We supply crop-care machines to contract growers, who now spread fertiliser and seed by tractor or by hand. They ask for an agricultural quadcopter drone that spreads granules and carries spray heads.

1. Load: 50 kg of granules, 0.5 to 5 mm, in 70 L. Spread them over a 7 m swath, and report the load left.
2. Two spray heads stay on the aircraft. A spray tank, which is a separate project, will take the hopper's place, so the hopper must come off without tools.
3. Hover for 6 minutes fully loaded on the pack that our chargers serve: 52.2 V, 30 Ah, 12 kg, 230 x 130 x 293 mm without its handle and the 40 mm head that holds its contacts. One person changes it without tools.
4. Empty mass with pack, hopper and spreader: 60 kg at most.
5. One dead motor must not bring a loaded aircraft straight down.
6. Ready to fly, it fits a bay 3.5 m square. Folded, it takes 1.6 x 1.4 m of floor and is 1.0 m high at most.
7. One person folds and locks the arms, with no more than 100 N at the hand. It must know when an arm isn't spread.
8. It lands at twice its full weight, and stands loaded on a 10 degree slope.
9. It is hosed down after work and lives in fertiliser dust: IP56.
10. Volume: 20,000 a year. Factory cost without the pack: 3,500 euros at most.
11. We are a moulding and die-casting firm with hand assembly. We don't weld, and we neither laminate carbon nor mould carbon-filled plastics.

**Design reasoning**

## What 101 kg asks of each corner

I allow 51 kg empty, so the aircraft takes off at 101 kg. Each corner then lifts 101 x 9.81 / 4 = 248 N. I size the structure for 500 N a corner, twice the hover.

The pack sets the power. Six minutes from 30 Ah allows 300 A. I plan for 280 A, or 14.6 kW, which lasts 30 / 280 h = 6.4 min.

## Layout choices

| Question | Option | Result |
|---|---|---|
| Rotors | Four single, 1.7 m | Fit the bay and need about a fifth less power, but one dead motor drops a corner |
| | **Four coaxial pairs, 1,372 mm** | A second rotor remains at each corner |
| Fold bolts | Upright | The rear arm's lower blades lie at 566 - 117 = 449 mm, level with the front tube at 460 mm |
| | **Skewed 8 and 11 degrees fore and aft, 3 and 8.5 sideways** | The rear arm folds above the front one |
| Centre frame | One casting | Over 0.6 m long, a costly die, with no closed beams |
| | **Two cast ends, two extruded beams** | Smaller dies, and the harness runs inside the beams |
| Hopper mount | Bolted down | Needs tools and can't weigh |
| | **Three load cells, two lock pins** | Weighs the whole hopper and lifts out |

The rotor axes stand 2.18 m apart on the diagonal. With blades spread the aircraft is about 3.1 m wide and 2.8 m long. Folded, it is about 1.42 m wide, 1.24 m long and 0.87 m high. The rear arms' lower blades, which point 35 degrees outboard, set that width.

## What drives each axis

| Axis | Needs | Has |
|---|---|---|
| Rotor, 8 | 10 N m in hover, at 50 A | 19 N m at 96 A |
| Spreader disc | 1.2 N m throws about 0.6 kg/s | 2.5 N m peak |
| Gate | 72 degrees of travel | Servo of 2 N m x 74/20 = 7.4 N m; it turns 266 of its 270 degrees |
| Arm fold | by hand | Friction plates hold it |

The motors are direct-drive outrunners of 48 rpm/V, which give 0.20 N m per ampere. A gearbox at each of eight rotors would cost money and add wear. Each shaft runs in two 6805 bearings.

At the peak, eight motors draw 8 x 77 = 616 A. The battery plug carries 400 A, and 650 A for 30 s. Power rises with thrust to the 1.5, so 2.2 times the hover power gives about 1.7 times the thrust, or 420 N a corner. The 500 N load case covers that.

## The arm and its fold

The arm tube is bought carbon fibre, 50 x 46 mm. At 500 N it bends by 500 x 0.69 = 345 N m where it leaves its root, or 99 MPa. Aluminium would also be strong enough, but four such tubes weigh about 1.1 kg more.

At the rear fold the moment is 500 x 0.785 = 393 N m. The bolt is a 12 mm shoulder screw in double shear, with the flanges' middles 72 mm apart. If it carried everything, each flange would get 5.5 kN: 48 MPa of shear in the bolt and about 51 MPa of bearing in the 8.9 mm pad.

An over-centre handle draws the arm's root against a stop. A plain locking pin would leave play, which the rotors would hammer. An eccentric pivot sets the lock until the handle shuts with 90 N. An inductive detector watches each root, and a broken lead reads as a folded arm.

## Joining castings to beams without welding

Each beam is a 26 x 60 x 2 mm box. At the rear frame it sees 500 x 0.58 = 290 N m, about 62 MPa. Beside the hopper pin, a slot and a hole raise that to about 85 MPa. Two cast cheeks reach 53 mm into each beam end, and two 10 mm spring dowels carry the moment. Their holes are reamed through beam and cheeks together, so a frame and its beams stay a matched set. The rear dowels, 35.5 mm apart, press on the beam's two 2 mm walls with 8.2 kN each, or 204 MPa. The wider beams must be sized for that in fatigue, and for the notch at the slot.

## Landing gear under a spreader

Two bent hoops of 26 x 2 mm tube carry the aircraft. At twice full weight a foot takes 495 N on average, and about 550 N at the front, because the load sits forward of the middle. The longest lever to a leg is 134 mm, at the rear, where 495 N gives 66 N m / 841 mm3 = 79 MPa. The front lever is 111 mm and gives less. Between its feet each hoop rises to let granules out sideways. The feet stand 456 mm apart.

## Hopper, spreader and spray heads

Cups under the hopper sit on three 100 kg cells. A tongue on each side hangs into a beam, where a 6 mm ball lock pin crosses its 10 mm eye. The eye stands clear of the pin and catches only after 1 mm of lift, so the cells see the whole load.

The 240 mm disc turns at 1,300 rpm, a rim speed of 16 m/s. A geared gate opens two ports above it, and a stirrer keeps the throat moving. The spray heads hang under the rear pods, 255 mm below the lower rotors.

## Pieces and processes

| Pieces | Material | Process, and what it asks |
|---|---|---|
| End frames, leg sockets, arm roots, motor bases and caps, controller cases, nose deck, spreader floor | aluminium A380 | Die casting: draft, then drilled or turned at the fits |
| Side beams, cross tube | aluminium 6063-T6 | Extruded, sawn, drilled; one beam serves both sides |
| Hoops, crossbars | aluminium 6061-T6 | Bent or sawn tube |
| Motor mounts | aluminium 6061-T6 | Sawn extrusion, bored and slit |
| Blade clamps | aluminium 6061-T6 | Forged, drilled |
| Motor shafts | stainless steel 303 | Turned |
| Lock handles | sintered steel | Pressed in two levels, hardened |
| Blades, arm clips, brackets, trays, spreader shell and disc | PA6-GF30 | Moulded: even walls, rounded inside corners |
| Friction plates, blade washers, gate | acetal | Moulded |
| Nose and tail covers; lid; spreader skirt | PC-ABS; PC; PP | Moulded |
| Hopper | HDPE | Blow-moulded, 3 mm wall |

The cost aim favours shared tools. One arm root serves all four arms, one hoop serves both sides, and all eight motors are alike. Milling 40,000 end frames a year would defeat it.

I buy the tubes, motor sets, bearings, radars, cameras, load cells, gear motor, servo and pack.

## Leads and water

Two 16 mm2 cores feed each arm, those for the front arms through the beams. Inside the tube they lie in a loose spiral, which pays out when the arm folds. The distribution boards are potted in trays. Flight and speed controllers have gasketed cases and sealed plugs. The frame itself is open and drains.

## Assembly and service

Beams and end frames go together first, then landing gear, boards and decks. The arms arrive complete with motors and blades, are hung on their bolts, and have their locks set. Covers, pack and hopper follow.

To lift the hopper out, pull two pins and unplug the spreader. The skirt overlaps the cross tube by 26 mm, so the hopper must be eased forward on the way up. The open lid lies over the pack, so filling and changing the pack can't overlap.

## Check against the brief

None of the changes to pieces named below is in the model that follows yet. Those to the rear cheeks, beams, arm roots and blades hold up its release, and so do the test with a dead motor and the buyer's answer on the hover.

1. Payload 50 kg, weighed: met, as four corners at 420 N lift 171 kg, against 101. The hopper holds about 70 L, filled to the brim. The creep of the 3 mm HDPE ledge that it rests on is not worked out yet. Granules of 5 mm pass the 33 mm ports, but those of 0.5 mm fit the 0.6 mm gap above the gate's rim, which must be closed. Swath of 7 m: to be tested.
2. Spray heads stay on: met. Hopper off without tools: met on paper; the lift past the cross tube is to be tried.
3. Hover: 6.4 min at 101 kg, but that empties the pack, so with any useful reserve it is missed. Holding back a fifth allows 240 A, which lifts about 91 kg, or 35 kg of granules at 56 kg empty. I must ask the buyer whether a smaller load or a shorter hover will do, as larger rotors would need longer arms and a new fold. Pack change by a finger latch: met.
4. Mass: not shown. I estimated 51 kg, but adding up the pieces gives nearer 56 kg, which cuts the hover to just under 6 min. The heavier beams, cheeks, roots and blades must fit in the 4 kg left, and be added up first.
5. Dead motor: the rotor left needs 2.1 kW of ideal power for 248 N and can draw 4.0 kW. That may hold height, with little left for control. The flight controller must therefore ease this corner and the opposite one to 180 N, where the lone rotor needs 1.3 kW, and have the other two lift 316 N each. The opposite corner then lifts mainly with the rotor that turns against the lone one, or the aircraft would spin. To be tested.
6. Sizes: met, 3.1 x 2.8 m spread in a bay of 3.5 m, and 1.42 x 1.24 x 0.87 m folded, against 1.6 x 1.4 x 1.0 m.
7. Handle: set to 90 N of the 100 allowed, so met. Arm detection: not assured. On the aluminium root the detectors' 4 mm range shrinks to about 1.6 mm, with a gap of 1.2 mm, so it needs a steel target. An open lock on a spread arm goes unseen, and needs a detector of its own. The pull that snaps a folded arm into its clip is to be tested.
8. Landing: 79 MPa in the hoops if all four feet share it and 158 on two, against a yield of 240, so the hoops pass. The cast sockets have yet to be worked out; drop test to come. Slope of 10 degrees: with the weight about 0.53 m up it tips near 23 degrees, so met.
9. IP56: to be tested. The open motors need coated windings and sealed bearings, neither specified yet, and the metals a soak in wet fertiliser.
10. Cost: not costed. A priced parts list, with cavities for 160,000 motor bases a year, must come before the dies are ordered. Shared castings, direct drive and moulded blades serve it.
11. No welding, and no carbon work in house: met.

Weak spots, all of them still open:
- The rear cheeks reach an estimated 150 MPa at 500 N, against a yield of 160, and the arm root's boss is as close. Neither has a fatigue test. Both must be thickened, to a size worked out for fatigue, and then tested. The harness already fills the gap between the cheeks, so the beams must be widened with them, which costs weight.
- The glass-filled blades may flutter near 2,400 rpm. The drive runs to 2,200, but an unloaded motor could reach 48 x 52.2 = 2,506, and more on a freshly charged pack, so each speed controller must cap it at 2,200. The cap leaves only 9%, so the blades must also be stiffened in twist until they stay steady at the uncapped speed, which may cost some power. A whirl test is due.
- Each spray head passes an estimated 1.3 L/min, so 50 L would take 19 minutes, three flights. Hoses and heads need sizing again with the spray tank.

design.py (build123d, millimetres) builds the pieces and their assembly, and ends with product, the parts list, where each made piece names the folder of its shop programs. Its other words: bodies: what moves as one, the first standing still; joins: how the copies of a body hold; joints: a tree, each at 0 in the pose drawn; stops: copies that meet at the end of a range; couples: gears, screws, belts and cables; followers: pushed along until they touch; cables: drawn only; order: each copy with the way it comes from, and how far; show: about six seconds of the product at work; limbs: a latch, tab or flap that bends as part of its piece; carries: the load of its use; yearly: how many are made in a year; spec: the ratings, loads, sizes and flows of such a product; drives: what moves each axis; tools: tool points with their payload; balances: it walks, flies, swims or balances; unit: two parts of one bought reducer or screw; tolerances: datums, sizes and fits that matter, by piece. Part 1 of 5:

FILE: design.py
"""Agricultural drone with four folding arms, four coaxial rotor pairs, a 70 L hopper and a disc spreader.

The nose points to -y and the aircraft's left is +x.
"""
import functools
import math
from collections import namedtuple

from build123d import *


def sin(angle):
    return math.sin(math.radians(angle))


def cos(angle):
    return math.cos(math.radians(angle))


def tan(angle):
    return math.tan(math.radians(angle))


SIDES = (1, -1)  # left, right
DRAFT, SHUT_DRAFT = 1.5, 3  # on walls, and on edges where the mould's halves shut on each other
CORNER_R, RIB_R = 1.5, 1  # inside corners of mouldings: between walls, and at the roots of ribs and bosses
PITCH = {2: 0.4, 2.5: 0.45, 3: 0.5, 4: 0.7, 5: 0.8, 6: 1.0, 8: 1.25, 10: 1.5, 12: 1.0, 30: 1.5}
CLEAR = {2: 2.4, 2.5: 2.9, 3: 3.4, 4: 4.5, 5: 5.5, 6: 6.6}
PILOT = 3.3  # for ST4.2 tapping screws

# Arms. way: toward nose or tail; hinge: middle of the left fold bolt; tilt, roll: skew of that bolt, which stacks
# the folded arms; sweep: arm from athwartships; reach: hinge to rotor axis; fold: travel
End = namedtuple("End", "name way hinge tilt roll sweep reach fold")
FRONT = End("front", -1, (222, -305, 460), 8, 3, 30.5, 768, 117.5)
REAR = End("rear", 1, (230, 158, 566), 11, 8.5, 42.5, 785, 130.5)
POD_CANT = 7
TUBE_D, TUBE_BORE = 50, 46
TUBE_OFFSET = 34  # tube axis beside the fold bolt

# Side beams
BEAM_X, BEAM_Z, BEAM_SLOPE = 188, 538, 12.5
BEAM_W, BEAM_H, BEAM_WALL, BEAM_R = 26, 60, 2, 3

# Landing hoops: corners (y, z) of the centre line, from the front socket round to the rear one
LEG_D, LEG_WALL, LEG_BEND = 26, 2, 52
LEG_TRACK, LEG_LEAN = 456, 8
HOOP = ((-346, 410), (-391, 108), (-366, 13), (-257, 13), (-150, 130), (103, 130), (221, 13), (363, 13), (376, 112), (250, 492))
CROSSBAR_D, CROSSBAR_WALL, CROSSBAR_Z = 16, 1.5, 201

# Hopper: facets as (a point, bearing of the outward normal from +x, its elevation), mirrored left and right
HOPPER_WALL, HOPPER_R, HOPPER_BLEND, HOPPER_HALF = 3, 12, 4, 165
CELL_H, CELL_BALL_R, CELL_PAD_D, CELL_PAD_TOP, LEDGE_GAP = 7.5, 2.4, 12, 7, 19  # load cells between beams and hopper
# Shoes spread the cells' load under the hopper's ledge, and their cups seat it on the cells
SHOE_HALF, SHOE_T, SHOE_DEPTH, SHOE_SHIFT, SHOE_SCREW, CUP_PLAY, CUP_FLARE = (42, 11.5), 4, 9.5, 0.5, 33, 0.6, 15
# Beside the middle of the load, a tongue hangs from the ledge into each beam, and a ball lock pin crosses beam and tongue
TONGUE_Y, TONGUE_HALF, TONGUE_FOOT, TONGUE_SCREW, TONGUE_SLOT = -105, (2.2, 12), (11.5, 30), 22, (8, 36)
HOPPER_PIN_D, HOPPER_PIN_Z, HOPPER_PIN_GRIP, HOPPER_PIN_NOSE = 6, 15, BEAM_W, 7
TONGUE_EYE_D, TONGUE_TIP, HOPPER_LIFT = 10, 13, 1  # the eye stands clear of its pin, so that the cells weigh the hopper, until that lifts so far
TONGUE_EYE_Z = HOPPER_PIN_Z + (TONGUE_EYE_D - HOPPER_PIN_D) / 2 - HOPPER_LIFT - BEAM_H / 2 - LEDGE_GAP
LEDGE_Z = BEAM_Z + (BEAM_H / 2 + LEDGE_GAP) / cos(BEAM_SLOPE)  # underside of the overhang at y = 0
HOPPER_UPPER = (((0, -322, 650), -90, 0), ((92, -322, 650), -43, 0), ((224, -190, 650), 5, 0), ((165, 84, 650), 45, 0),
                ((0, 84, 650), 90, 0), ((0, 0, 758), 0, 90), ((0, 0, LEDGE_Z), 90, BEAM_SLOPE - 90),
                ((0, -322, 728), -90, 45), ((224, -190, 716), 5, 45), ((0, 84, 744), 90, 45))
HOPPER_CHEEK = (((0, -206, 600), -90, 0), ((222, -190, 600), -30, 0), ((236, -150, 600), 7, 0), ((0, 20, 600), 90, 0), ((226, -60, 600), 20, 0),
                ((236, -150, 628), 7, 40), ((236, -150, 588), 18, -40), ((0, 0, 680), 0, 90), ((0, 0, LEDGE_Z + 8), 90, BEAM_SLOPE - 90))
# Sunk in each side: middle, bearing of the face, half sizes, depth, corner radius. A panel, a flute, a band under the shoulder and a finger grip
HOPPER_PANELS = (((HOPPER_HALF, -143, 392), 0, (57, 58), 5, 16), ((HOPPER_HALF, 0, 385), 0, (15, 135), 2.5, 9),
                 ((214, -75.7, 676), 5, (100, 17), 2.5, 9), ((143, 50, 290), 45, (14, 16), 4, 9))
HOPPER_LOWER = (((0, -290, 400), -90, 0), ((116, -290, 400), -43, 0), ((HOPPER_HALF, 0, 400), 0, 0), ((125, 68, 400), 45, 0),
                ((0, 68, 400), 90, 0), ((0, 0, 660), 0, 90), ((0, 0, 172), 0, -90), ((0, -290, 312), -90, -46),
                ((HOPPER_HALF, 0, 222), 0, -58), ((0, 68, 208), 90, -48))
HOPPER_CENTRE, HOPPER_LOCATOR = (0, -105, 508), BEAM_X - BEAM_W / 2 - 1.5  # middle of the load; bosses there centre the hopper between the beams
NECK = ((56, -283), (162, -186), (142, 44), (112, 68))
NECK_TOP, NECK_R = 783, 16
SPREADER_Y = -62
SPOUT_D, SPOUT_Z = 140, 146

# Nose and tail covers
COVER_WALL, COVER_R = 2.5, 7
NOSE_RIM = 412
NOSE_WINGS = (((60, -503, NOSE_RIM), -75, 2), ((135, -483, NOSE_RIM), -65, 2), ((179, -462, NOSE_RIM), -18, 2), ((205, -380, NOSE_RIM), 0, 2),
              ((0, -290, 553), -90, 74), ((172, -290, 553), -20, 48), ((0, -200, 0), 90, 0), ((0, 0, 380), 0, -90))
NOSE_RIDGE = (((0, -530, NOSE_RIM), -90, 2), ((34, -530, NOSE_RIM), -48, 2), ((0, -322, 592), -90, 72), ((0, -527, 494), -90, 40),
              ((52, -322, 592), -18, 42), ((0, -230, 0), 90, 0), ((0, 0, 390), 0, -90), ((135, -400, 400), 0, 0))
RADAR_Y, RADAR_D, RADAR_TOP = -462, 72, 668
TAIL_SEAM, TAIL_TOP = 604, 652
TAIL = (((0, 330, TAIL_SEAM), 90, 3), ((168, 330, TAIL_SEAM), 45, 3), ((192, 250, TAIL_SEAM), 0, 3), ((192, 186, TAIL_SEAM), -45, 3),
        ((0, 160, TAIL_SEAM), -90, 3), ((0, 0, TAIL_TOP), 0, 90), ((191, 250, 626), 0, 48), ((0, 329, 632), 90, 68),
        ((0, 161, 622), -90, 52), ((0, 0, 580), 0, -90))
RTK_AT, RTK_SEAT, RTK_D, RTK_H = (156, 231), 656, 32, 27

# Pod, from the arm's axis along the rotor axis
POD_H, POD_BAND, POD_NECK_R = 54, 26, 61
POD_LONG, POD_WIDE, POD_SHIFT = 81, 73, 3
BLADE_Z, BLADE_PIVOT, BLADE_EYE_D, BLADE_EYE_T = 117, 34, 32, 12
ROTOR_D, BLADE_SWING = 1372, 118
BLADE_HEEL = (19, -11.6)  # stops the folded blade, so that its trailing edge doesn't
# Blade stations from the pivot: span, leading edge, trailing edge, thickness, pitch angle
BLADE = ((7, 14, -14, 11.4, 0), (34, 15, -16, 9.4, 3), (60, 19, -25, 7.2, 11), (100, 27, -43, 6.3, 17), (150, 31, -52, 6.3, 17), (210, 30, -50, 6.3, 15),
         (290, 27, -45, 6.2, 12.5), (380, 24, -39, 5.7, 10), (470, 20, -33, 5, 8.5), (550, 17, -28, 4.2, 7.5), (610, 14, -25, 3.4, 7),
         (ROTOR_D / 2 - BLADE_PIVOT, 8, -22, 2.6, 6.5))
AEROFOIL = ((0, 0), (0.03, 0.52), (0.11, 0.88), (0.26, 1), (0.52, 0.76), (0.78, 0.32), (1, 0))  # share of chord, of thickness
UPPER, LOWER = (1, -14), (1.15, 11)  # share of that pitch, and rise of the tip at rest; the lower rotor works in the upper one's wash
BLADE_LAND = 0.9  # thickness of the leading and trailing edges
# Narrow flutes keep the root from voiding. They follow the stress, round the eye and along the shank's underside, where they run out flat
FLUTE_W, FLUTE_PITCH, EYE_FLUTE_R, EYE_WEB = 2.2, 7.6, 11.5, 3
FLUTE = ((7.4, 1.1), (7.9, 0.5), (10.5, 0.5), (11.5, -3.6))  # the leading one at the first stations: along the chord, its floor above the camber line

# How each rotor rests, upper and lower of arms 1 to 4: its angle from the arm, and the lag of each blade
ROTOR_REST = ((318, 5, -5), (61, -6, 6), (195, -1, 2), (225, -14, 14), (235, 2, -1), (178, 0, 0), (34, 0, 0), (109, 11, -11))
BLADES_STOWED = {FRONT: (4, 8), REAR: (8, 35)}  # how far the folded upper and lower blades point outboard of their arm

# End frames: a channel with a fork at each end. Outlines are (x, distance from the fold bolts)
FORK_GAP, FLANGE, WEB, WEB_BACK, KINK = 63, 7, 4, -20, 140
DRAFT_OUT, DRAFT_IN = 0.5, 0.8
FRAME_WEB = {FRONT: ((130, -2), (160, WEB_BACK)), REAR: ((128, 78), (150, WEB_BACK))}
BAY_R, BAY_LINING, BAY_RUN_OUT = 40, 2, 156  # round the battery the web turns in an arc, and the flanges are so much thicker, out to there
SOCKET_LAND = (78, 128.5)  # a land rises between these to seat the rear leg socket's plate
FLANGE_TAP, GATE_PROUD = {FRONT: 8, REAR: 10}, {FRONT: 0.2, REAR: 1.5}
FRAME_EDGE = {FRONT: ((244, WEB_BACK), (240, 38), (194, 82), (166, 82), (148, 74), (136, 30)), REAR: ((256, WEB_BACK), (252, 28), (201, 84), (198, 118.5), (126, 120), (122, 116))}
BOARD_POSTS = {FRONT: (32, ((122, 20), (-122, 20), (-122, -20), (122, -20))), REAR: (118, ((104, -17), (-104, -17), (66, 19), (-66, 19)))}
DECK_GRIP = {FRONT: 8, REAR: 3}
DECK_SCREWS = {FRONT: ((68, 8), (68, 23), (105, 18), (-68, 8), (-68, 23), (-105, 18)), REAR: ((64, 88), (96, 105), (-64, 88), (-96, 105))}
BELLY_SCREWS = {FRONT: ((120, 18), (-120, 18)), REAR: ((58, 98), (-58, 98))}
CHEEK_L, CHEEK_T, CHEEK_WEB, CHEEK_RIB = 53, 4.5, 7, {FRONT: 2, REAR: -3}
CHEEK_DRAFT, CHEEK_CORNER = (0.7, 1), 8  # outside and inside; the rear cheeks' lower corners clear the cross sleeves
CHEEK_PAD = {FRONT: (6.5, 52, 0, 15.5), REAR: (7.5, 45, 1.6, 2.6)}  # above the harness: thickness, length, lower edge at the root and at the tip
HAUNCH_T, HAUNCH = 7, ((WEB_BACK + 2, 28), (CHEEK_RIB[REAR] - 1, 23), (9, 2))  # leads each rear rib into the lower flange: depth, height there
BEAM_BOLTS = {FRONT: ((13, 5), (42, 4)), REAR: ((5, 17), (38, 4))}  # from the beam's end, above its middle
MITRE_GAP, CHEEK_PLAY = 0.5, 0.25  # so that the dowels alone place a beam
DOWEL_D, DOWEL_WASHER = 10, 1.2  # slotted spring dowels round those bolts carry an arm's moment into the beam
SLEEVE_D, CROSS_SLEEVE_D, CROSS_WASHER = 6, 9, 1.6  # sleeves keep the clip and cross screws from crushing a beam
HARNESS_Z, HOSE_X, HOSE_HOLE = -12.5, 162, 10  # the harness below the beam's middle; the hose's hole in the rear frame
WINDOW_HALF, WINDOW_Z = (6.2, 13), {FRONT: HARNESS_Z - 2.4, REAR: HARNESS_Z + 1}  # the harness's way through a frame
DETECTOR_AT = (-18.6, 26)  # its face stands 1.2 mm from the butt of the spread arm's root
STOP_FACE, STOP_HEIGHTS, STOP_WIDTHS = (52, 63.5), (19, 35), (16.5, 25.5)  # from the fold bolt; crest and foot from the fork's middle; their widths
STOP_CORE = ((6.6, 22.7), (14.4, 22.7), (19.2, 31.2), (6.6, 31.2))  # a core behind the face makes each buttress a closed box
CROSS_Y, CROSS_Z, CROSS_W, CROSS_H, CROSS_PORT = 79.5, 563, 15, 36, 11
CELL_Y, FRONT_CELL_Y, CELL_HOLE = -20, -303, 21  # along the beams
COUPLING_Y, COUPLING_FOOT = -10, 14

# Leg sockets and crossbar clamps
SOCKET_L, SOCKET_D, SOCKET_PLATE, SOCKET_FLOOR, SOCKET_BOLT = 64, 35, 4.5, 14, 50
SOCKET_SCREWS, SOCKET_GUSSET = {FRONT: (21, 15), REAR: (26, 13)}, {FRONT: 27, REAR: 21}
CLAMP_W, CLAMP_T, CLAMP_BOLT, CLAMP_SLIT, CLAMP_PINCH = 24, 3, 25, 1.5, 20.5

# Arm root and lock, from the fold bolt
ROOT_BUTT, ROOT_SEAT, ROOT_END, ROOT_D, ROOT_HALF = -14, -8, 95, 57, 30
ROOT_COLLARS = ((ROOT_BUTT, -9), (8, 13), (28, 33))
BOND = 0.1  # glue line
# The fold bolt, a shoulder screw ISO 7379, carries the arm's moment in double shear, from the root's boss into a pad on each flange
FOLD_BOLT_D, FOLD_BOLT_L, FOLD_THREAD, FOLD_TAIL, FOLD_HEAD = 12, 80, 10, 16, (18, 9)
FOLD_WASHER, FOLD_NUT = (10.5, 20, 2), (16, 8.4, 11.4)  # ISO 7089 and ISO 10511
FOLD_BOSS_D, FOLD_PAD_R, FRICTION_PEG = 24, 15, 22
FOLD_TAKE_UP = 0.8  # the shoulder ends so far short of the washer, so that the nut sets the friction
LOCK_Y, LINK_L, LINK_WEB, LINK_WALL, LINK_SKIRT = 79, 72, 9, 3, 10.3
PIVOT_D, PIVOT_THROW, PIVOT_RING_Z = 10, 1, 31.4  # the eccentric that sets the lock's draw
LOCK_BOLT_AT = (0, LOCK_Y + PIVOT_THROW)
# The catch pin stands outside the link's line and the cam's centre between the two, so the draw presses the link onto the lugs
# and the handle onto its heel, 11 degrees past centre
CATCH_D, CATCH_RISE, CAM_R, CAM_THROW, OVER_CENTRE = 6, 2.5, 7, 3, 1.2
CATCH_X, CATCH_Y = LINK_L - CAM_THROW - math.sqrt((CAM_R + CATCH_D / 2) ** 2 - (CATCH_RISE - OVER_CENTRE) ** 2), LOCK_Y + CATCH_RISE
LUG_GAP, LUG_HALF = 7, 13
HANDLE_L, HANDLE_HALF, HANDLE_SWING, LINK_SWING, GRIP_FROM = 92, 6, 65, 25, 34
HANDLE_HUB_D, HANDLE_HUB_HALF, HANDLE_BORE = 12.8, 15, 5.2
CLIP_AT = 112  # along the folded arm
CLIP_FOOT = {FRONT: (24, 82, 52, 72), REAR: (-63, -14, -56, -44)}  # its ends and its two screws, above the arm's axis
CLIP_R, CLIP_HALF, CLIP_T, CLIP_FLARE, CLIP_FOOT_T, CLIP_WEB = 25.1, 13, 4, 3.2, 4, 3
CLIP_JAW = (20, 114)  # root and tip of the springing jaw, in degrees from the back; the mouth is 2 mm narrower than the tube

# Motor mount and motors, along the rotor axis
MOUNT_L, MOUNT_HALF, MOUNT_TOP, MOUNT_PLATE, MOUNT_RING_D = 62, 29, 44, 7, 57
MOUNT_SLIT, MOUNT_WAIST, MOUNT_LUG, MOUNT_BOLT, MOUNT_WEB = 2, 11, 39, (20, 33.5), 23
MOTOR_SCREW_R, MOTOR_PEG, POD_SCREW_Z, POD_SCREW_GRIP = 28, 27, 31, 12
BASE_D, BASE_TOP, TOWER_D, TOWER_BORE, SEAT_TOP = 108, 47.5, 45, 34, 75
BEARING_BORE, BEARING_D, BEARING_W, BEARING_SPLIT = 25, 37, 7, 28.8  # 6805
BEARING_Z, BEARING_SEAT = (48, 85), BEARING_D + 0.02  # the outer rings are bonded with retaining compound, which holds when the base is hot
SHIM_T, BEARING_PRELOAD = 0.5, 0.02  # the shim is chosen to close the inner rings on their spacer, which is so much shorter than the tower's shoulders
TOWER_TOP = BEARING_Z[1] + BEARING_W
STATOR_D, STATOR_H, STATOR_BORE, STATOR_Z, SLOTS, POLES = 100, 33, 72, 57, 24, 28
STATOR_SEAT = STATOR_BORE - 0.06  # glue line
BELL_D, BELL_BORE, BELL_Z, CAP_Z, CAP_SPIGOT, HUB_TOP = 112, 107, 56, 97, 92, 105
SHAFT_BORE, PRESS, BELL_PRESS = 19.5, 0.04, 0.1
FAN_D, FAN_FINS, FAN_SCREW_R, FAN_SEAT = 136, 24, 45, 107.5
WASHER_D, WASHER_T, BUSH_D = 26, 1, 12
SPRING_BORE, SPRING_D, SPRING_T, SPRING_GAP = 12.2, 25, 0.7, 1.45  # disc spring DIN 2093 C 25, 1.6 high when free; it presses with 220 N
BOSS_TOP = BLADE_Z - BLADE_EYE_T / 2 - WASHER_T
CLAMP_Z, BLADE_CLAMP_T, HUB_HOLE = BLADE_Z + BLADE_EYE_T / 2 + WASHER_T + SPRING_GAP, 4, 20
CLAMP_BOSS, CLAMP_COLLAR = 3, 8
CAP_LEG = CLAMP_BOSS + BLADE_CLAMP_T + CLAMP_COLLAR + 0.2
STUB_D, STUB_BORE, STUB_SEAT, STUB_PLAY = 18, 11, 16, 0.02
STUB_TOP, STUB_SHOULDER, STUB_END, STUB_PINS = 21, 134, 152, (33, 141)
ANTENNA_END, ANTENNA_L, ANTENNA_COLLAR_D = 250, 85, 25

# Speed controllers and flight controller: a finned case over a board
ESC_X, ESC_FLOOR, ESC_SIZE, AVIONICS_SIZE = -134, 29.5, (100, 48), (100, 66)
CASE_H, CASE_WALL, CASE_VALLEY, CASE_INSET, CASE_RIM, CASE_SEAT = 25, 2, 10, 7, 2, 8
GASKET_T = 2.5  # squeezed to CASE_RIM when the case seats on its board
BOARD_Z, BOARD_T = 3, 1.6
BRACKET_ENDS, BRACKET_HALF, BRACKET_WALL, BRACKET_GAP, BRACKET_SADDLES = (-62, 68), 30, 2.5, 0.3, (1, 54)
BRACKET_EARS, BRACKET_EAR_Y, BRACKET_EAR_END, BRACKET_EAR_TOPS = (-56, 2), 33.3, 36.7, (3.5, 11)  # ears for the clamp screws' heads on one side, for their threads on the other
# A sealed plug in a case's floor, and the header on its board: place, half sizes, pins as (x, y, diameter)
Plug = namedtuple("Plug", "x half pins")
POLE_D, POLE_PITCH, PIN_D, PIN_PITCH, PIN_PLAY, PLUG_LIP, PLUG_DEPTH = 5, 7.5, 0.6, 2.2, 0.2, 1, 8.5
SUPPLY_PLUG = Plug(-33.5, (4.5, 11.5), (*((0, s * POLE_PITCH, POLE_D) for s in SIDES), *((u * PIN_PITCH / 2, v * PIN_PITCH / 2, PIN_D) for v in SIDES for u in SIDES)))
PHASE_PLUG = Plug(41, (4.5, 11.5), tuple((0, k * POLE_PITCH, POLE_D) for k in (-1, 0, 1)))
AVIONICS_PLUG = Plug(-18, (4.5, 14), tuple((u * PIN_PITCH / 2, k * PIN_PITCH, PIN_D) for k in range(-5, 6) for u in SIDES))

# Spray lance, along the rotor axis
ADAPTER_D, ADAPTER_THREAD_Z, ADAPTER_END = 30, 163, 176
NUT_Z, NUT_LIP, NUT_END, NUT_D = 165, 181, 198, 36
LANCE_NECK_D, LANCE_NECK_END, LANCE_GROOVE = 22, 226, 210
LANCE_TOP, LANCE_KNEE, LANCE_CRANK, LANCE_HEAD, LANCE_END, LANCE_WALL, LANCE_TURN = 200, 232, 80, 304, 367, 2.5, 10
LANCE_PEGS = ((0, 220, 8.5), (LANCE_CRANK, 348, 18.5))  # they key the neck and the motor: x, z, radius of the tip
LANCE_KEY_R, LANCE_KEY_D, LANCE_KEY_L, LANCE_KEY_OUT = 10.8, 3, 8, 2.5  # the dowel that sets the lance's heading
LANCE_SCREWS = ((19, 241), (46, 279), (88, 321))
ATOMIZER_D, ATOMIZER_Z, ATOMIZER_DISC_D, ATOMIZER_DISC_Z = 41, 332, 76, 372
FEED_X, FEED_Z, FEED_PORT, ELBOW_TOP = 50, 357, 6, 341
FEED_RING = (5.2, 7)  # the liquid leaves the motor round its spindle

# Nose
DECK_Z, DECK_T = 498, 2.5
DECK_BOSS = 14  # the bosses under both decks bury the points of their ST3.5 x 16 screws
DECK = ((112, -293), (130, -330), (130, -362), (62, -420), (38, -493))
AVIONICS_Y, RADAR_SCREW, NOSE_WELL = -375, 20, (116, -350)
AVIONICS_VENT = (12, -19)  # lets the barometer breathe
DECK_RIBS, DECK_RIB_H = ((57, -416), (79, -398)), 11  # on top, beside the screws: x, front end
DECK_KEEL, DECK_KEEL_H = ((30, -489), (57, -416), (57, -380)), 12  # underneath, out to the radar
CELL_LEAD, SPREADER_LEAD, CAMERA_LEAD = (90, -372), (-88, -376), -444  # holes for cables
PAYLOAD_THREAD = 12  # M12 power connector, IEC 61076-2-111
CHIN = ((-545, 462), (-492, NOSE_RIM))
BELLY_Z, BELLY_PAN = 390, ((106, -338), (112, -440), (60, -488))
LAMP_AT, LAMP_BEARING, LAMP_W, LAMP_H = (156, -473), -65, 32, 76
EYE_X, EYE_Z, VENT_AT, VENT_SIZE, VENT_SCREW, VENT_SLOTS, VENT_PITCH = 49, 468, (71, -428, 534), (66, 22), 38, 11, 5.4
EYE_D, EYE_FRONT, LENS_D, LENS_FRONT = 15, 506, 6, 514.5  # each lens stands at the cover's skin, which leaves it 90 x 106 degrees of view
VISION_SLIDE = 9  # with the gimbal's screws slack, the vision module slides back so far, and the nose cover passes its lenses
MODULE_AT, MODULE_H, MODULE_SCREW, GIMBAL_SCREW = (46, -395), (16, 20), 28, (16, -458)
CAMERA_AT, CAMERA_DIP = (0, -494, 360), 30
SIGNAL_BOARD = (110, 30)  # half sizes
TRAY_FLOOR, TRAY_SEAT, TRAY_H, TRAY_WALL, TRAY_PLAY, TRAY_SLEEVE_D = 2.5, 6, 12.4, 2.5, 1, 9
SLEEVE_HOLE = TRAY_SLEEVE_D + 0.8  # in the power board; it takes up the tray's shrinkage between the far sleeves
SOCKET_HALF, ARM_SOCKET_HALF, ARM_POLE = (7, 6.5), (10, 17), 8  # sealed sockets
CONVERTER_X, CONVERTER_PARTS = 17, ((6, 1), (-7.5, -14), (7.5, -14))  # choke and capacitors of each 12 V converter
CONVERTER_CHIPS, FEED_DIODES = (-9.5, 0.8), ((-47, 21.5), (44, -19.5))
SIGNAL_SCREWS = tuple((x, y) for x in (-104, 0, 104) for y in (-25, 25))
# Sockets on the signal board, those for the left side and the single ones
SIGNAL_SOCKETS = {"detector": (90, 17), "arm signal": (96, 3), "trunk": (94, -11), "lamp": (76, -20)}
NOSE_SOCKETS = {"radar": (38, 17), "avionics": (-47, 12), "vision": (40, -2), "camera": (-40, -6), "radio": (56, -12), "payload module": (-58, -10),
                "rear radar": (72, 10), "spreader": (-76, 5), "motors": (-31, 19), "inputs": (-62, 20)}

# Tail and battery
POWER_BOARD = ((112, -26), (112, 18), (94, 28), (62, 30), (56, 54))
POWER_SOCKETS = {"rear arm": (80, -6), "front arm": (28, -6), "trunk": (54, -15), "arm signal": (54, 2), "atomizer": (100, 3), "detector": (84, 19), "spreader": (0, -15)}
BATTERY_STUDS, POWER_BOARD_T, VOLTS = tuple((s * x, 46) for s in SIDES for x in (8.5, 17, 25.5, 34)), 2.4, 52.2
BUS_BAR_Y, BUS_BAR_HALF, BUS_BAR_T = 14, (46, 38), 3  # laminated, on the power board's back
POWER_D, TAIL_D = 7, 4.5  # single silicone cores of 16 and 6 mm2
SIGNAL_D, TRUNK_D, HOSE_D = 3, 5, 6  # other cables and the spray hose
LEAD_HOLE = 6  # for a signal lead's grommet
TAIL_DECK_Z, TAIL_WELL, TAIL_PAN_Y, RADAR_LEAD = 600.5, (120, 264), 281, 38
BATTERY_HALF, BATTERY_Y, BATTERY_Z, BATTERY_HEAD = 115, (90, 220), (362, 655), (46, 260)
GUIDE_X, GUIDE_W, GUIDE_DEPTH, GUIDE_SCREW, GUIDE_WING = 70, 44, 14, 11, 6
PLUG_Y, PLUG_H, PLUG_HALF, PLUG_SCREW = 243, 13.5, (44, 10), 49
PLUG_PIN_X, PLUG_PIN_D, PLUG_PIN_L, PLUG_BLADES, PLUG_PITCH = 38.5, 6, 24, 14, 4.6  # two tapered pins line the battery up before its contacts meet
BATTERY_SEAT, BATTERY_HEAD_TOP, SEAT_RIBS = 617, 651, (227.5, 255)  # the battery's head stands on two ribs of the deck, clear of the plug
LATCH_HALF, LATCH_T, LATCH_HOOK, LATCH_TAB, LATCH_SWING, LATCH_FOOT, LATCH_SCREW = 18, 2.8, 3.5, 22, 6, (17, 4), (11.5, 10)

# Hopper lid
LID_AXIS, LID_OPEN, LID_WALL, LID_SKIRT, LID_HINGE_X, LID_SCREW, LID_REST = (82, 779), 201, 3, 777, 70, 17, 7
RIM_Z, RIM_T, RIM_PLAY, RIM_SCREW_Z = (765, 781), 2.9, 1.7, 772
MAGNET_AT, MAGNET_D, MAGNET_T, LID_MAGNET_Z = (0, -271), 10, 3, RIM_Z[1] + 0.3  # a pair keeps the lid shut in the rotors' wash

# Spreader, about its own axis
FLOOR_Z, FLOOR_T, SHELL_R, SHELL_TOP, SHELL_SCREW_R = 109, 3, 100, 168, 91
SHELL_Z = FLOOR_Z + FLOOR_T
BOX_X, BOX_HALF, BOX_TOP, SINK_HALF, SINK_SCREW = -120, 44, 166, 37, 32
DRIVER_HALF, DRIVER_T, DRIVER_SCREW = (17, 26), 12, 18  # the driver lies on the heat sink, in a window of the box
SKIRT_D, SKIRT_Z, DISC_D, DISC_Z = 320, 78, 240, 62
HUB_HEX = 12  # drives the disc and the stirrer
WELL_R, WELL_TOP, GEARMOTOR_SCREW, STIRRER_Z = 24, 178, 14, 184
MODULE, GATE_TEETH, PINION_TEETH, GEAR_T, BACKLASH = 2, 74, 20, 6, 0.4
PINION_X, PINION_BORE = -MODULE * (GATE_TEETH + PINION_TEETH) / 2, (6.1, 2.3)
PORT_R, PORT_ANGLE, PORT_DRAFT, GATE_TRAVEL = (30, 63), 62, 3, 72
SERVO_EARS, SERVO_EAR_Z, MOTOR_LEAD = (-14, 34), 143, (81, 200)
LEAD_EYES, LEAD_Z = (32, 62), FLOOR_Z - 11  # they keep the motor's lead off the disc
SPOUT_LOCK_Z, SPOUT_HOLES = 161, {0: 7, 90: 3.5, -90: 3.5}  # by angle: for the knob's insert, and two screws


# ---------------------------------------------------------------- Sketches and features

CUT, KEEP, SEED = Mode.SUBTRACT, Mode.INTERSECT, Mode.PRIVATE
UP, DOWN = (0, 0, 1), (0, 0, -1)
FLIP = Rot(180, 0, 0)
# A drilled hole. tap: length of thread, drawn at the major diameter d; ream: d is a reamed size
Bore = namedtuple("Bore", "at along d depth tap ream", defaults=(0, False))
Gate = namedtuple("Gate", "plane width depth")  # x of its plane points out of the piece


def level(z):
    return Plane.XY.offset(z)


def mirrored(half):
    """A whole outline from its left half."""
    return [*half, *((-x, y) for x, y in reversed(half) if x)]


def polar(r, angle):
    return r * cos(angle), r * sin(angle)


def corners(x, y):
    return [(x, y), (-x, y), (-x, -y), (x, -y)]


def outline(points, plane=Plane.XY, r=0, inset=0):
    if sum(a[0] * b[1] - a[1] * b[0] for a, b in zip(points, [*points[1:], points[0]])) < 0:
        points = points[::-1]
    with BuildSketch(plane) as sketch:
        Polygon(*points, align=None)
        if inset:
            offset(amount=-inset, kind=Kind.INTERSECTION)
        if r:
            fillet(sketch.vertices(), r - inset)
    return sketch.sketch


def oblong(x0, x1, y0, y1, plane=Plane.XY, r=0):
    return outline([(x0, y0), (x1, y0), (x1, y1), (x0, y1)], plane, r)


def turned(profile, mode=Mode.ADD, on=Plane.XY):
    """Revolves (radius, height) points about the plane's normal."""
    return revolve(outline(profile, Plane(on.origin, on.x_dir, -on.y_dir)), Axis(on.origin, on.z_dir), mode=mode)


def post(at, d, z0, z1, draft=0, mode=Mode.ADD, on=Plane.XY):
    """A round boss or hole of diameter d at z0, which narrows toward z1 by its draft."""
    r1 = d / 2 - abs(z1 - z0) * tan(draft)
    turned([(0, z0), (d / 2, z0), (r1, z1), (0, z1)], mode, Plane(on.from_local_coords((*at, 0)), on.x_dir, on.z_dir))


def pad(points, z0, z1, draft=0, r=0, mode=Mode.ADD, on=Plane.XY, inset=0):
    """A pad or pocket with that outline at z0, which narrows toward z1 by its draft."""
    base = outline(points, on.offset(z0), r, inset)
    if draft:
        return loft([base, outline(points, on.offset(z1), r, inset + abs(z1 - z0) * tan(draft))], ruled=True, mode=mode)
    return extrude(base, z1 - z0, dir=on.z_dir, mode=mode)


def block(x0, x1, y0, y1, z0, z1, draft=0, r=0, mode=Mode.ADD, on=Plane.XY):
    return pad([(x0, y0), (x1, y0), (x1, y1), (x0, y1)], z0, z1, draft, r, mode, on)


def dish(points, z0, z1, draft, r, blend=CORNER_R, mode=CUT, on=Plane.XY, inset=0):
    """A pocket, or a pad, whose edges at z1 are rounded to blend."""
    with BuildPart() as body:
        pad(points, z0, z1, draft, r, on=on, inset=inset)
        fillet(body.faces().sort_by(Axis(on.origin, on.z_dir * (z1 - z0)))[-1].edges(), blend)
    add(body.part, mode=mode)


def inside_corners(piece, z=None):
    """The edges where two faces meet in a sharp inside corner; with z, those at that height."""
    leans = {}
    for face in piece.faces():
        for edge in face.edges():
            if z is None or all(abs((edge @ t).Z - z) < 0.001 for t in (0, 0.5, 1)):
                normal = face.normal_at(edge @ 0.5)
                leans.setdefault(edge, []).append((normal, normal.cross(edge % 0.5)))
    return ShapeList(edge for edge, ((normal, _), *others) in leans.items() if any(normal.dot(inward) > 0 and normal.get_angle(other) > 35 for other, inward in others))


def hexagon(across, z0, z1, mode=Mode.ADD):
    pad([polar(across / 2 / cos(30), 60 * k) for k in range(6)], z0, z1, mode=mode)


def around(feature, count, start=0, mode=Mode.ADD):
    """A circular pattern about z."""
    with PolarLocations(0, count, start):
        add(feature, mode=mode)


def drill(holes):
    cutters = []
    for hole in holes:
        r = (hole.d - PITCH[hole.d]) / 2 if hole.tap else hole.d / 2
        thread = [(hole.d / 2, 0), (hole.d / 2, hole.tap), (r, hole.tap)] if hole.tap else [(r, 0)]
        cutters.append(turned([(0, 0), *thread, (r, hole.depth), (0, hole.depth + r / tan(59))], SEED, Plane(hole.at, z_dir=hole.along)))
    add(cutters, mode=CUT)


def gate_pad(gate, long=2):
    """The flat pad that a gate is trimmed flush with"""
    block(-long, 0, -gate.width / 2, gate.width / 2, 0, gate.depth, on=gate.plane)


def facet(point, bearing, elevation, side=1):
    normal = (side * cos(elevation) * cos(bearing), cos(elevation) * sin(bearing), sin(elevation))
    return Plane((side * point[0], *point[1:]), z_dir=normal)


@functools.cache
def faceted(facets, r, wall=0):
    """A body of flat facets with all edges rounded to r; with wall, the room inside it."""
    with BuildPart() as body:
        Box(2000, 2000, 2000)
        for row in facets:
            for side in SIDES if abs(facet(*row).z_dir.X) > 0.001 else (1,):
                split(bisect_by=facet(*row, side).offset(-r), keep=Keep.BOTTOM)
        offset(amount=r - wall, kind=Kind.ARC)
    return body.part


def other_hand(part, plane=Plane.YZ):
    with BuildPart() as piece:
        add(part.mirror(plane))
    return piece.part


# ---------------------------------------------------------------- Places

def spot(place, x=0, y=0, z=0):
    return (place * Pos(x, y, z)).position


def way(place, x=0, y=0, z=0):
    return spot(place, x, y, z) - place.position


def end_place(end):
    """An end frame: z points away from the hopper, y upward, and the fold bolts lie on x."""
    return Location(Plane((0, *end.hinge[1:]), (-end.way, 0, 0), (0, end.way * cos(end.tilt), -end.way * sin(end.tilt))))


def fork_plane(end, side):
    """A fork within its end frame: x along the arm, y toward the lock, z along the fold bolt."""
    out = Vector(side * cos(end.roll), sin(end.roll), 0)
    return Plane((side * end.hinge[0], 0, 0), out * cos(end.sweep) + Vector(UP) * sin(end.sweep), out.cross(Vector(UP)))


def root_place(end, side):
    return end_place(end) * Location(fork_plane(end, -end.way * side))


def pod_place(end, side):
    """The middle of a pod: x outward along the arm, z up the rotor axis."""
    root = root_place(end, side)
    along = way(root, x=1)
    upright = Vector(UP) - along * along.Z
    return Location(Plane(spot(root, end.reach, TUBE_OFFSET), along, upright)) * Rot(-end.way * side * POD_CANT, 0, 0)


def hoop_plane(side):
    """The plane of a landing hoop: x aft, y up its legs."""
    return Plane((side * LEG_TRACK / 2, 0, LEG_D / 2), (0, 1, 0), (cos(LEG_LEAN), 0, side * sin(LEG_LEAN)))


def facing(at, outward):
    return Location(Plane(at, z_dir=outward))


def pierce(plane, origin, along):
    """Where a line meets a plane."""
    return origin + along * ((plane.origin - origin).dot(plane.z_dir) / along.dot(plane.z_dir))


def hole_at(place, d, depth, tap=0, below=0, ream=False):
    """The hole for a screw or pin at that place, starting so far below its head."""
    return Bore(spot(place, z=-below), way(place, z=-1), d, depth, tap, ream)


def frame_middle(end, x=0):
    return -(end.hinge[0] - max(abs(x), KINK)) * tan(end.roll)


def fork_inside(z):
    return FORK_GAP / 2 + z * tan(DRAFT_IN)


def fork_outside(z):
    return fork_inside(WEB_BACK) + FLANGE - (z - WEB_BACK) * tan(DRAFT_OUT)


def flange(end, up, x, z):
    """A place on the outside of an end frame's upper (1) or lower (-1) flange."""
    roll = math.copysign(end.roll, x) * (abs(x) > KINK)
    normal = Vector(-sin(roll), cos(roll), 0) * up * cos(DRAFT_OUT) + Vector(UP) * sin(DRAFT_OUT)
    return Location(Plane((x, frame_middle(end, x) + up * fork_outside(z) / cos(roll), z), (cos(roll), sin(roll), 0), normal))


def on_fork(end, side, at, up, seat=0):
    """A place on the outside of a fork, square to the fold bolt; seat: radius of the head or nut that bears there."""
    fork = fork_plane(end, side)
    centre, outward = fork.from_local_coords((*at, 0)), fork.z_dir * -side * up
    return Location(Plane(centre + outward * fork_outside(centre.Z - seat), fork.x_dir, outward))


def fold_pad_height():
    return (FOLD_BOLT_L + FOLD_TAKE_UP) / 2 - fork_outside(0)


def on_fold_pad(end, side, up, seat=0):
    return on_fork(end, side, (0, 0), up, seat) * Pos(0, 0, fold_pad_height())


def under_fork(end, side, at, seat=7):
    """A place on the inside of a fork's upper flange, z into the flange."""
    fork = fork_plane(end, side)
    centre, upward = fork.from_local_coords((*at, 0)), fork.z_dir * -side
    return Location(Plane(centre + upward * fork_inside(centre.Z - seat), fork.x_dir, upward))


def web_plane(end):
    """The face of an end frame that the beams butt on, as the beams see it."""
    return Plane(BEAMS.inverse() * end_place(end) * Pos(0, 0, WEB_BACK))


def beam_end(end):
    return pierce(web_plane(end), Vector(), Vector(0, 1, 0)).Y


def beam_height(end):
    """Of a beam's middle, where it meets that frame."""
    return spot(end_place(end).inverse() * BEAMS, y=beam_end(end)).Y


def harness_window(end, side):
    return Pos(side * BEAM_X, beam_height(end) + WINDOW_Z[end], WEB_BACK)


def on_beam(side, y, z, out=0):
    """A place on a beam's outer face."""
    return BEAMS * facing((side * (BEAM_X + BEAM_W / 2 + out), y, z), (side, 0, 0))


def beam_bolts(end, side):
    return [on_beam(side, beam_end(end) - end.way * along, z) for along, z in BEAM_BOLTS[end]]


def cross_screws(side):
    return [facing((side * (BEAM_X + BEAM_W / 2), CROSS_Y, CROSS_Z + s * CROSS_PORT), (side, 0, 0)) for s in SIDES]


def leg(end, side):
    """A point on a leg's axis and the way down it."""
    top, knee = (hoop_plane(side).from_local_coords((*p, 0)) for p in (HOOP_FLAT[:2] if end is FRONT else HOOP_FLAT[:-3:-1]))
    return top, (knee - top).normalized()

def socket_places(end, side):
    """A leg socket (z down the leg), and its plate on the lower flange."""
    face = Plane(end_place(end) * flange(end, -1, -end.way * side * BEAM_X, 0))
    top, down = leg(end, side)
    centre = pierce(face, top, down)
    long = face.y_dir if end is FRONT else face.x_dir * side
    return Location(Plane(centre, long - down * long.dot(down), down)), Location(Plane(centre, long, face.z_dir))


def socket_screws(end, side):
    return [socket_places(end, side)[1] * Pos(x, y, SOCKET_PLATE) for x, y in corners(*SOCKET_SCREWS[end])]


def socket_bolt(end, side, head=1):
    """The cross bolt's head (1) or nut (-1), square to the hoop."""
    outward = hoop_plane(side).z_dir * side * head
    return facing(spot(socket_places(end, side)[0], z=SOCKET_BOLT) + outward * (SOCKET_D / 2 - (SOCKET_BOLT - 4) * tan(1)), outward)


def clamp_place(end, side):
    """A crossbar clamp: z along the leg, x toward the other leg, y toward the hopper."""
    top, down = leg(end, side)
    inward = Vector(-side, 0, 0)
    return Location(Plane(pierce(level(CROSSBAR_Z), top, down), inward - down * inward.dot(down), down * -end.way * side))


def clamp_bolt(end, side, head=1):
    return clamp_place(end, side) * facing((CLAMP_BOLT, -head * (CROSSBAR_D / 2 + CLAMP_T), 0), (0, -head, 0))


def pinch_bolt(head=1):
    return facing((-head * (CLAMP_SLIT / 2 + 4), CLAMP_PINCH, 0), (-head, 0, 0))


def crossbar_place(end):
    eye = spot(clamp_place(end, 1), CLAMP_BOLT)
    return Location(Plane((0, eye.Y, eye.Z), (1, 0, 0), way(clamp_bolt(end, 1), z=1)))


def clip_place(end, side):
    """An arm clip, on the axis of the folded arm: x outward, y up."""
    folded = root_place(end, side) * Rot(0, 0, -end.fold)
    along = way(folded, x=1)
    return Location(Plane(spot(folded, CLIP_AT, TUBE_OFFSET), (side, 0, 0), Vector(0, along.Y, along.Z) * side * end.way))


def clip_back(end):
    return BEAM_X + BEAM_W / 2 - clip_place(end, 1).position.X


def clip_screws(end):
    return [facing((clip_back(end) + CLIP_FOOT_T, y, 0), (1, 0, 0)) for y in CLIP_FOOT[end][2:]]


def case_screws(size):
    return corners(size[0] / 2 - CASE_INSET, size[1] / 2 - CASE_INSET)


def shoe_screws(front):
    return [Pos(s * SHOE_SCREW, SHOE_SHIFT + 4.7, -SHOE_T) * FLIP if front else Pos(0, SHOE_SHIFT + s * SHOE_SCREW, -SHOE_T) * FLIP for s in SIDES]


def vent_place(side):
    flank = facet(*NOSE_RIDGE[4], side)
    centre = pierce(flank, Vector(side * VENT_AT[0], *VENT_AT[1:]), flank.z_dir)
    return Location(Plane(centre, flank.z_dir.cross(facet(*NOSE_RIDGE[2]).z_dir), flank.z_dir))


def on_neck(a, b, share):
    """A place on the outside of the hopper's neck, between two of its corners."""
    a, b = Vector(*a, RIM_SCREW_Z), Vector(*b, RIM_SCREW_Z)
    return facing(a + (b - a) * share, (b - a).cross(Vector(UP)))


ENDS = (FRONT, REAR)
ARMS = ((FRONT, -1), (FRONT, 1), (REAR, 1), (REAR, -1))  # arms 1 to 4
FORKS = [(end, -end.way * side) for end, side in ARMS]
BEAMS = Pos(0, 0, BEAM_Z) * Rot(BEAM_SLOPE, 0, 0)
HOOP_FLAT = [(y, (z - LEG_D / 2) / cos(LEG_LEAN)) for y, z in HOOP]
CELLS = [*(BEAMS * Pos(side * BEAM_X, CELL_Y, BEAM_H / 2) * Rot(0, 0, 90) for side in SIDES), BEAMS * Pos(0, FRONT_CELL_Y, BEAM_H / 2)]
CELL_PADS = [Pos(spot(cell, z=CELL_H)) for cell in CELLS]
SHOES = [Pos(spot(cell, z=LEDGE_GAP)) * Rot(BEAM_SLOPE, 0, 0) for cell in CELLS]
TONGUES = [BEAMS * Pos(side * BEAM_X, TONGUE_Y, BEAM_H / 2 + LEDGE_GAP) for side in SIDES]
TONGUE_SCREWS = [Pos(0, s * TONGUE_SCREW, -SHOE_T) * FLIP for s in SIDES]
HOPPER_PINS = [on_beam(side, TONGUE_Y, HOPPER_PIN_Z) for side in SIDES]
SHOE_SCREWS = [*(shoe * at for shoe, front in zip(SHOES, (False, False, True)) for at in shoe_screws(front)), *(tongue * at for tongue in TONGUES for at in TONGUE_SCREWS)]
CELL_SCREWS = [cell * Pos(s * CELL_HOLE, 0, 4) for cell in CELLS for s in SIDES]
COUPLINGS = [BEAMS * Pos(side * BEAM_X, COUPLING_Y, -BEAM_H / 2) * FLIP for side in SIDES]
COUPLING_SCREWS = [coupling * Pos(0, COUPLING_FOOT, 4) for coupling in COUPLINGS]
GUIDES = [Location(Plane((side * GUIDE_X, CROSS_Y + CROSS_W / 2, CROSS_Z), (-1, 0, 0), (0, 1, 0))) for side in SIDES]
GUIDE_SCREWS = [guide * Pos(s * GUIDE_SCREW, 0, 3) for guide in GUIDES for s in SIDES]
DOWELS = [at for arm in ARMS for at in beam_bolts(*arm)]
CLIP_BOLTS = [clip_place(end, side) * at for end, side in ARMS for at in clip_screws(end)]
BOARD_SEATS = {end: end_place(end) * Pos(0, frame_middle(end), BOARD_POSTS[end][0]) for end in ENDS}

ROOTS = [root_place(*arm) for arm in ARMS]
PIVOTS = [root * Pos(0, LOCK_Y) for root in ROOTS]
LINKS = [pivot * Rot(-90, 0, 0) for pivot in PIVOTS]
HANDLES = [root * Pos(LINK_L, LOCK_Y) for root in ROOTS]
PODS = [pod_place(*arm) for arm in ARMS]
POD_SIDES = [pod * Rot(s * 90, 0, 0) for pod in PODS for s in SIDES]
ESCS = [half * Pos(ESC_X, 0, ESC_FLOOR) for half in POD_SIDES]
MOTORS = [pod * turn for pod in PODS for turn in (Pos(), FLIP)]
ROTORS = [PODS[m // 2] * Rot(0, 0, rest[0]) * Rot(180 * (m % 2), 0, 0) for m, rest in enumerate(ROTOR_REST)]
BLADES = [[PODS[m // 2] * Rot(0, 0, rest[0] + 180 * j) * Pos(BLADE_PIVOT, 0, SIDES[m % 2] * BLADE_Z) * Rot(0, 0, rest[1 + j]) for j in (0, 1)] for m, rest in enumerate(ROTOR_REST)]
MOTOR_SCREWS = [polar(MOTOR_SCREW_R, 45 + 90 * k) for k in range(4)]
MOUNT_BOLTS = [Pos(s * MOUNT_BOLT[0], MOUNT_BOLT[1], MOUNT_WAIST) for s in SIDES]
STUB_SCREWS = [facing((s * MOUNT_L / 2, 0, -STUB_PINS[0]), (s, 0, 0)) for s in SIDES]
SLEEVE_SCREWS, ADAPTER_SCREWS = ([facing((0, s * d / 2, STUB_PINS[1]), (0, s, 0)) for s in SIDES] for d in (ANTENNA_COLLAR_D, ADAPTER_D))
ADAPTERS = [MOTORS[2 * k + 1] * Rot(0, 0, 90 + 90 * ARMS[k][1]) for k in (2, 3)]
LANCES = [MOTORS[2 * k + 1] * Rot(0, 0, 180 - ARMS[k][1] * LANCE_TURN) for k in (2, 3)]

DECK_TOP, TAIL_DECK_TOP = DECK_Z + DECK_T, TAIL_DECK_Z + DECK_T
DECK_BOLTS = {end: [end_place(end) * flange(end, 1, *at) * Pos(0, 0, DECK_GRIP[end]) for at in DECK_SCREWS[end]] for end in ENDS}
BELLY_FEET = {end: [end_place(end) * flange(end, -1, *at) for at in BELLY_SCREWS[end]] for end in ENDS}
AVIONICS = Pos(0, AVIONICS_Y, DECK_TOP)
LAMPS = [Pos(side * LAMP_AT[0], LAMP_AT[1], NOSE_RIM) * Rot(0, 0, side * (LAMP_BEARING + 90)) for side in SIDES]
VENT_SCREWS = [vent_place(side) * Pos(s * VENT_SCREW, 0) for side in SIDES for s in SIDES]
PAYLOAD_PLUG = Pos(*SPREADER_LEAD, BELLY_Z) * FLIP
LAMP_SCREWS = [(s * 9, 16) for s in SIDES]
MODULES = [Pos(side * MODULE_AT[0], MODULE_AT[1], BELLY_Z + COVER_WALL) for side in SIDES]
REAR_RADAR = end_place(REAR) * flange(REAR, -1, 0, BELLY_SCREWS[REAR][0][1]) * Pos(0, 0, COVER_WALL)
PLUG = Pos(0, PLUG_Y, TAIL_DECK_TOP)
LATCH = Location(Plane((0, BATTERY_HEAD[1] + 0.3, TAIL_DECK_TOP), (0, 1, 0), (1, 0, 0)))
LATCH_SCREWS = [facing((LATCH_SCREW[0], LATCH_FOOT[1], s * LATCH_SCREW[1]), (0, 1, 0)) for s in SIDES]

LID_HINGES = [Pos(side * LID_HINGE_X, *LID_AXIS) for side in SIDES]
LID = Pos(0, *LID_AXIS) * Rot(-LID_OPEN, 0, 0) * Pos(0, *LID_AXIS).inverse()
HINGE_SCREWS = [facing((side * LID_HINGE_X + s * LID_SCREW, NECK[-1][1] + 3, RIM_SCREW_Z), (0, 1, 0)) for side in SIDES for s in SIDES]
RIM_SCREWS = [on_neck(mirrored(NECK)[k - 1], mirrored(NECK)[k], 0.5) for k in (0, 1, 2, 6, 7)]
SPREADER = Pos(0, SPREADER_Y)
FLOOR_GROMMETS = [SPREADER * Pos(*polar(*MOTOR_LEAD), FLOOR_Z), *(SPREADER * Rot(0, 0, MOTOR_LEAD[1]) * facing((r + FLOOR_T / 2, 0, LEAD_Z), (-1, 0, 0)) for r in LEAD_EYES)]
SHELL_SCREWS = [polar(SHELL_SCREW_R, 45 + 90 * k) for k in range(4)]
SPOUT_LOCKS = [Rot(0, 0, angle) * facing((81, 0, SPOUT_LOCK_Z), (1, 0, 0)) for angle in SPOUT_HOLES]
SINK = Pos(BOX_X, 0, SHELL_Z) * Rot(0, DRAFT - 90, 0) * Pos((BOX_TOP - SHELL_Z) / 2, 0, 0)

FRAME_GATES = {end: Gate(Plane((0, frame_middle(end) - fork_outside(WEB_BACK) - GATE_PROUD[end], FRAME_WEB[end][0][1]), (0, -1, 0), UP), 70, 3) for end in ENDS}
ROOT_GATE, BLADE_GATE = Gate(Plane((ROOT_BUTT, TUBE_OFFSET + 26, 0), (-1, 0, 0), UP), 4.6, 6), Gate(Plane((-BLADE_EYE_D / 2 - 0.1, 0, 0), (-1, 0, 0), UP), 3.5, 3)
BASE_GATE, CAP_GATE = Gate(Plane((BASE_D / 2 + 0.1, 0, MOUNT_TOP)), 8, 3.2), Gate(Plane((BELL_D / 2 + 0.1, 0, CAP_Z)), 7, 2)

SERVO = SPREADER * Pos(PINION_X, 0)
SHAFT_ENDS = [SPREADER * Pos(0, 0, STIRRER_Z + 3), SPREADER * Pos(0, 0, DISC_Z) * FLIP]
ATOMIZERS = [lance * Pos(LANCE_CRANK, 0) for lance in LANCES]
RTKS = [Pos(side * RTK_AT[0], RTK_AT[1], RTK_SEAT) for side in SIDES]
DETECTORS = [end_place(end) * under_fork(end, s, DETECTOR_AT) for end, s in FORKS]
FOLD_HEADS = [end_place(end) * on_fold_pad(end, s, 1, FOLD_HEAD[0] / 2) for end, s in FORKS]
FOLD_WASHERS = [end_place(end) * on_fold_pad(end, s, -1, FOLD_WASHER[1] / 2) for end, s in FORKS]
FRICTION_PLATES = [Location(Plane(spot(root, z=s * ROOT_HALF), way(end_place(end), z=1).cross(way(root, z=s)), way(root, z=s))) for root, (end, _) in zip(ROOTS, ARMS) for s in SIDES]


# ---------------------------------------------------------------- Outer bodies

@functools.cache
def hopper_body(wall=0, past=0):
    """The hopper's outside, or with wall its inside; neck and spout run on by past."""
    with BuildPart() as body:
        add(faceted(HOPPER_UPPER, HOPPER_R, wall))
        for facets in (HOPPER_LOWER, HOPPER_CHEEK):
            add(faceted(facets, HOPPER_R, wall))
            fillet(body.edges(Select.NEW), HOPPER_BLEND + wall)
        wide = wall * tan(22.5)
        for side in SIDES:
            for middle, bearing, (long, high), depth, r in HOPPER_PANELS:
                face = facet(middle, bearing, 0, side)
                pad(corners(high + wide, long + wide), 1 - wall, -depth - wall, 45, r + wide, CUT, Plane(face.origin, UP, face.z_dir))
            pad([(HOPPER_CENTRE[1] + y, HOPPER_CENTRE[2] + z) for y, z in corners(40, 9)], side * (HOPPER_LOCATOR - wall), side * (HOPPER_HALF - 1 - wall), -45, 6, on=Plane.YZ, inset=wide)
        pad(mirrored(NECK), NECK_TOP - 60, NECK_TOP + past, r=NECK_R, inset=wall)
        fillet(body.edges(Select.NEW), HOPPER_BLEND + wall)
        post((0, SPREADER_Y), SPOUT_D - 2 * wall, SPOUT_Z + 50, SPOUT_Z - past)
        fillet(body.edges(Select.NEW), HOPPER_BLEND + wall)
    return body.part


@functools.cache
def nose_body(wall=0):
    with BuildPart() as body:
        add(faceted(NOSE_WINGS, COVER_R, wall))
        add(faceted(NOSE_RIDGE, COVER_R, wall))
    return body.part


def blade_plane(station, rotor):
    """A blade's section: x along the chord toward the leading edge, y through the thickness."""
    angle, rise = station[4] * rotor[0], rotor[1] * ((station[0] - BLADE[0][0]) / (BLADE[-1][0] - BLADE[0][0])) ** 3
    return Plane((station[0], 0, rise), (0, cos(angle), sin(angle)), (1, 0, 0))


def camber(station, share):
    _, lead, trail, _, angle = station
    return min(angle / 10, 1) * 0.03 * (lead - trail) * 4 * share * (1 - share)


def aerofoil(station, rotor):
    _, lead, trail, thick, _ = station
    skins = [[(lead + (trail - lead) * c, camber(station, c) + s * (BLADE_LAND + t * (thick - BLADE_LAND)) / 2) for c, t in AEROFOIL] for s in SIDES]
    with BuildSketch(blade_plane(station, rotor)) as section:
        with BuildLine():
            for skin in skins:
                Spline(*skin)
            for k in (0, -1):
                Line(skins[0][k], skins[1][k])
        make_face()
    return section.sketch


def flute(rotor, behind):
    """So far behind the leading one."""
    sections = []
    for station, (along, rise) in zip(BLADE, FLUTE):
        y = along - behind
        floor = blade_plane(station, rotor).from_local_coords((y, camber(station, (station[1] - y) / (station[1] - station[2])) + rise))
        x = math.sqrt(EYE_FLUTE_R ** 2 - y ** 2) if station is BLADE[0] else station[0]
        points = [(floor.Y + u, floor.Z + v) for u, v in mirrored([(FLUTE_W / 2 + 0.1, -8), (FLUTE_W / 2 - 0.2, 0)])]
        sections.append(outline(points, Plane((x, 0, 0), (0, 1, 0), (1, 0, -0.03)), 0.7))
    loft(sections, ruled=True, mode=CUT)


@functools.cache
def blade(rotor):
    """An anticlockwise blade, its pivot at the origin; the shank swells into the eye."""
    r, half = BLADE_EYE_D / 2, BLADE_EYE_T / 2
    with BuildPart() as piece:
        loft([aerofoil(station, rotor) for station in BLADE])
        turned([(0, -half), (r - 0.3, -half), (r, 0), (r - 0.3, half), (0, half)])
        gate_pad(BLADE_GATE)
        for s in SIDES:
            post(BLADE_HEEL, 5, 0, s * 4.5, 1)
            post((0, 0), BUSH_D + 0.25, 0, s * half, -0.5, CUT)
            turned([(EYE_FLUTE_R + u, s * z) for u, z in mirrored([(FLUTE_W / 2 - 0.2, half), (FLUTE_W / 2 - 0.35, EYE_WEB / 2)])], CUT)
        for behind in (0, FLUTE_PITCH):
            flute(rotor, behind)
    return piece.part


# ---------------------------------------------------------------- Centre frame and landing gear

def flange_face(end, up, h):
    """The corners of a flange's face, h above (1) or below (-1) the middle of an end frame, from its kink outward."""
    far = end.hinge[0] + 40
    return [(KINK - up * h * tan(end.roll / 2), frame_middle(end) + up * h), fork_face(end, up, h, far)]


def fork_face(end, up, h, x):
    return x, (x - end.hinge[0]) * tan(end.roll) + up * h / cos(end.roll)


def outer_face(end, up, z):
    h = fork_outside(z)
    kink, far = flange_face(end, up, h)
    return [(SOCKET_LAND[0], kink[1]), fork_face(end, up, h, SOCKET_LAND[1]), far] if end is REAR and up < 0 else [kink, far]


def inner_face(end, up, z):
    h = fork_inside(z)
    kink, far = flange_face(end, up, h)
    return [(KINK, kink[1] - up * BAY_LINING), fork_face(end, up, h, BAY_RUN_OUT), far] if end is REAR else [kink, far]


def channel(end, face):
    """What lies between an end frame's two outer, or two inner, flange faces."""
    with BuildPart() as body:
        loft([outline(mirrored([*face(end, -1, z), *face(end, 1, z)[::-1]]), level(z)) for z in (WEB_BACK - 5, 130)], ruled=True)
    return body.part


def frame_plan(end, beyond, inset=0):
    """What lies between an end frame's web and the corners beyond it."""
    x, z = FRAME_WEB[end][0]
    with BuildPart() as plan:
        pad(mirrored([*FRAME_WEB[end], *beyond]), -200, 200, on=Plane.XZ, inset=inset)
        if end is REAR:
            fillet([plan.edges().filter_by(Axis.Y).sort_by_distance((side * x, 0, z))[0] for side in SIDES], BAY_R + inset)
    return plan.part


def rib_haunch(x, y):
    leans = [(z - WEB_BACK) * tan(1) for z, _ in HAUNCH]
    loft([oblong(x - HAUNCH_T / 2 + lean, x + HAUNCH_T / 2 - lean, y + lean, y + high, level(z)) for (z, high), lean in zip(HAUNCH, leans)], ruled=True)
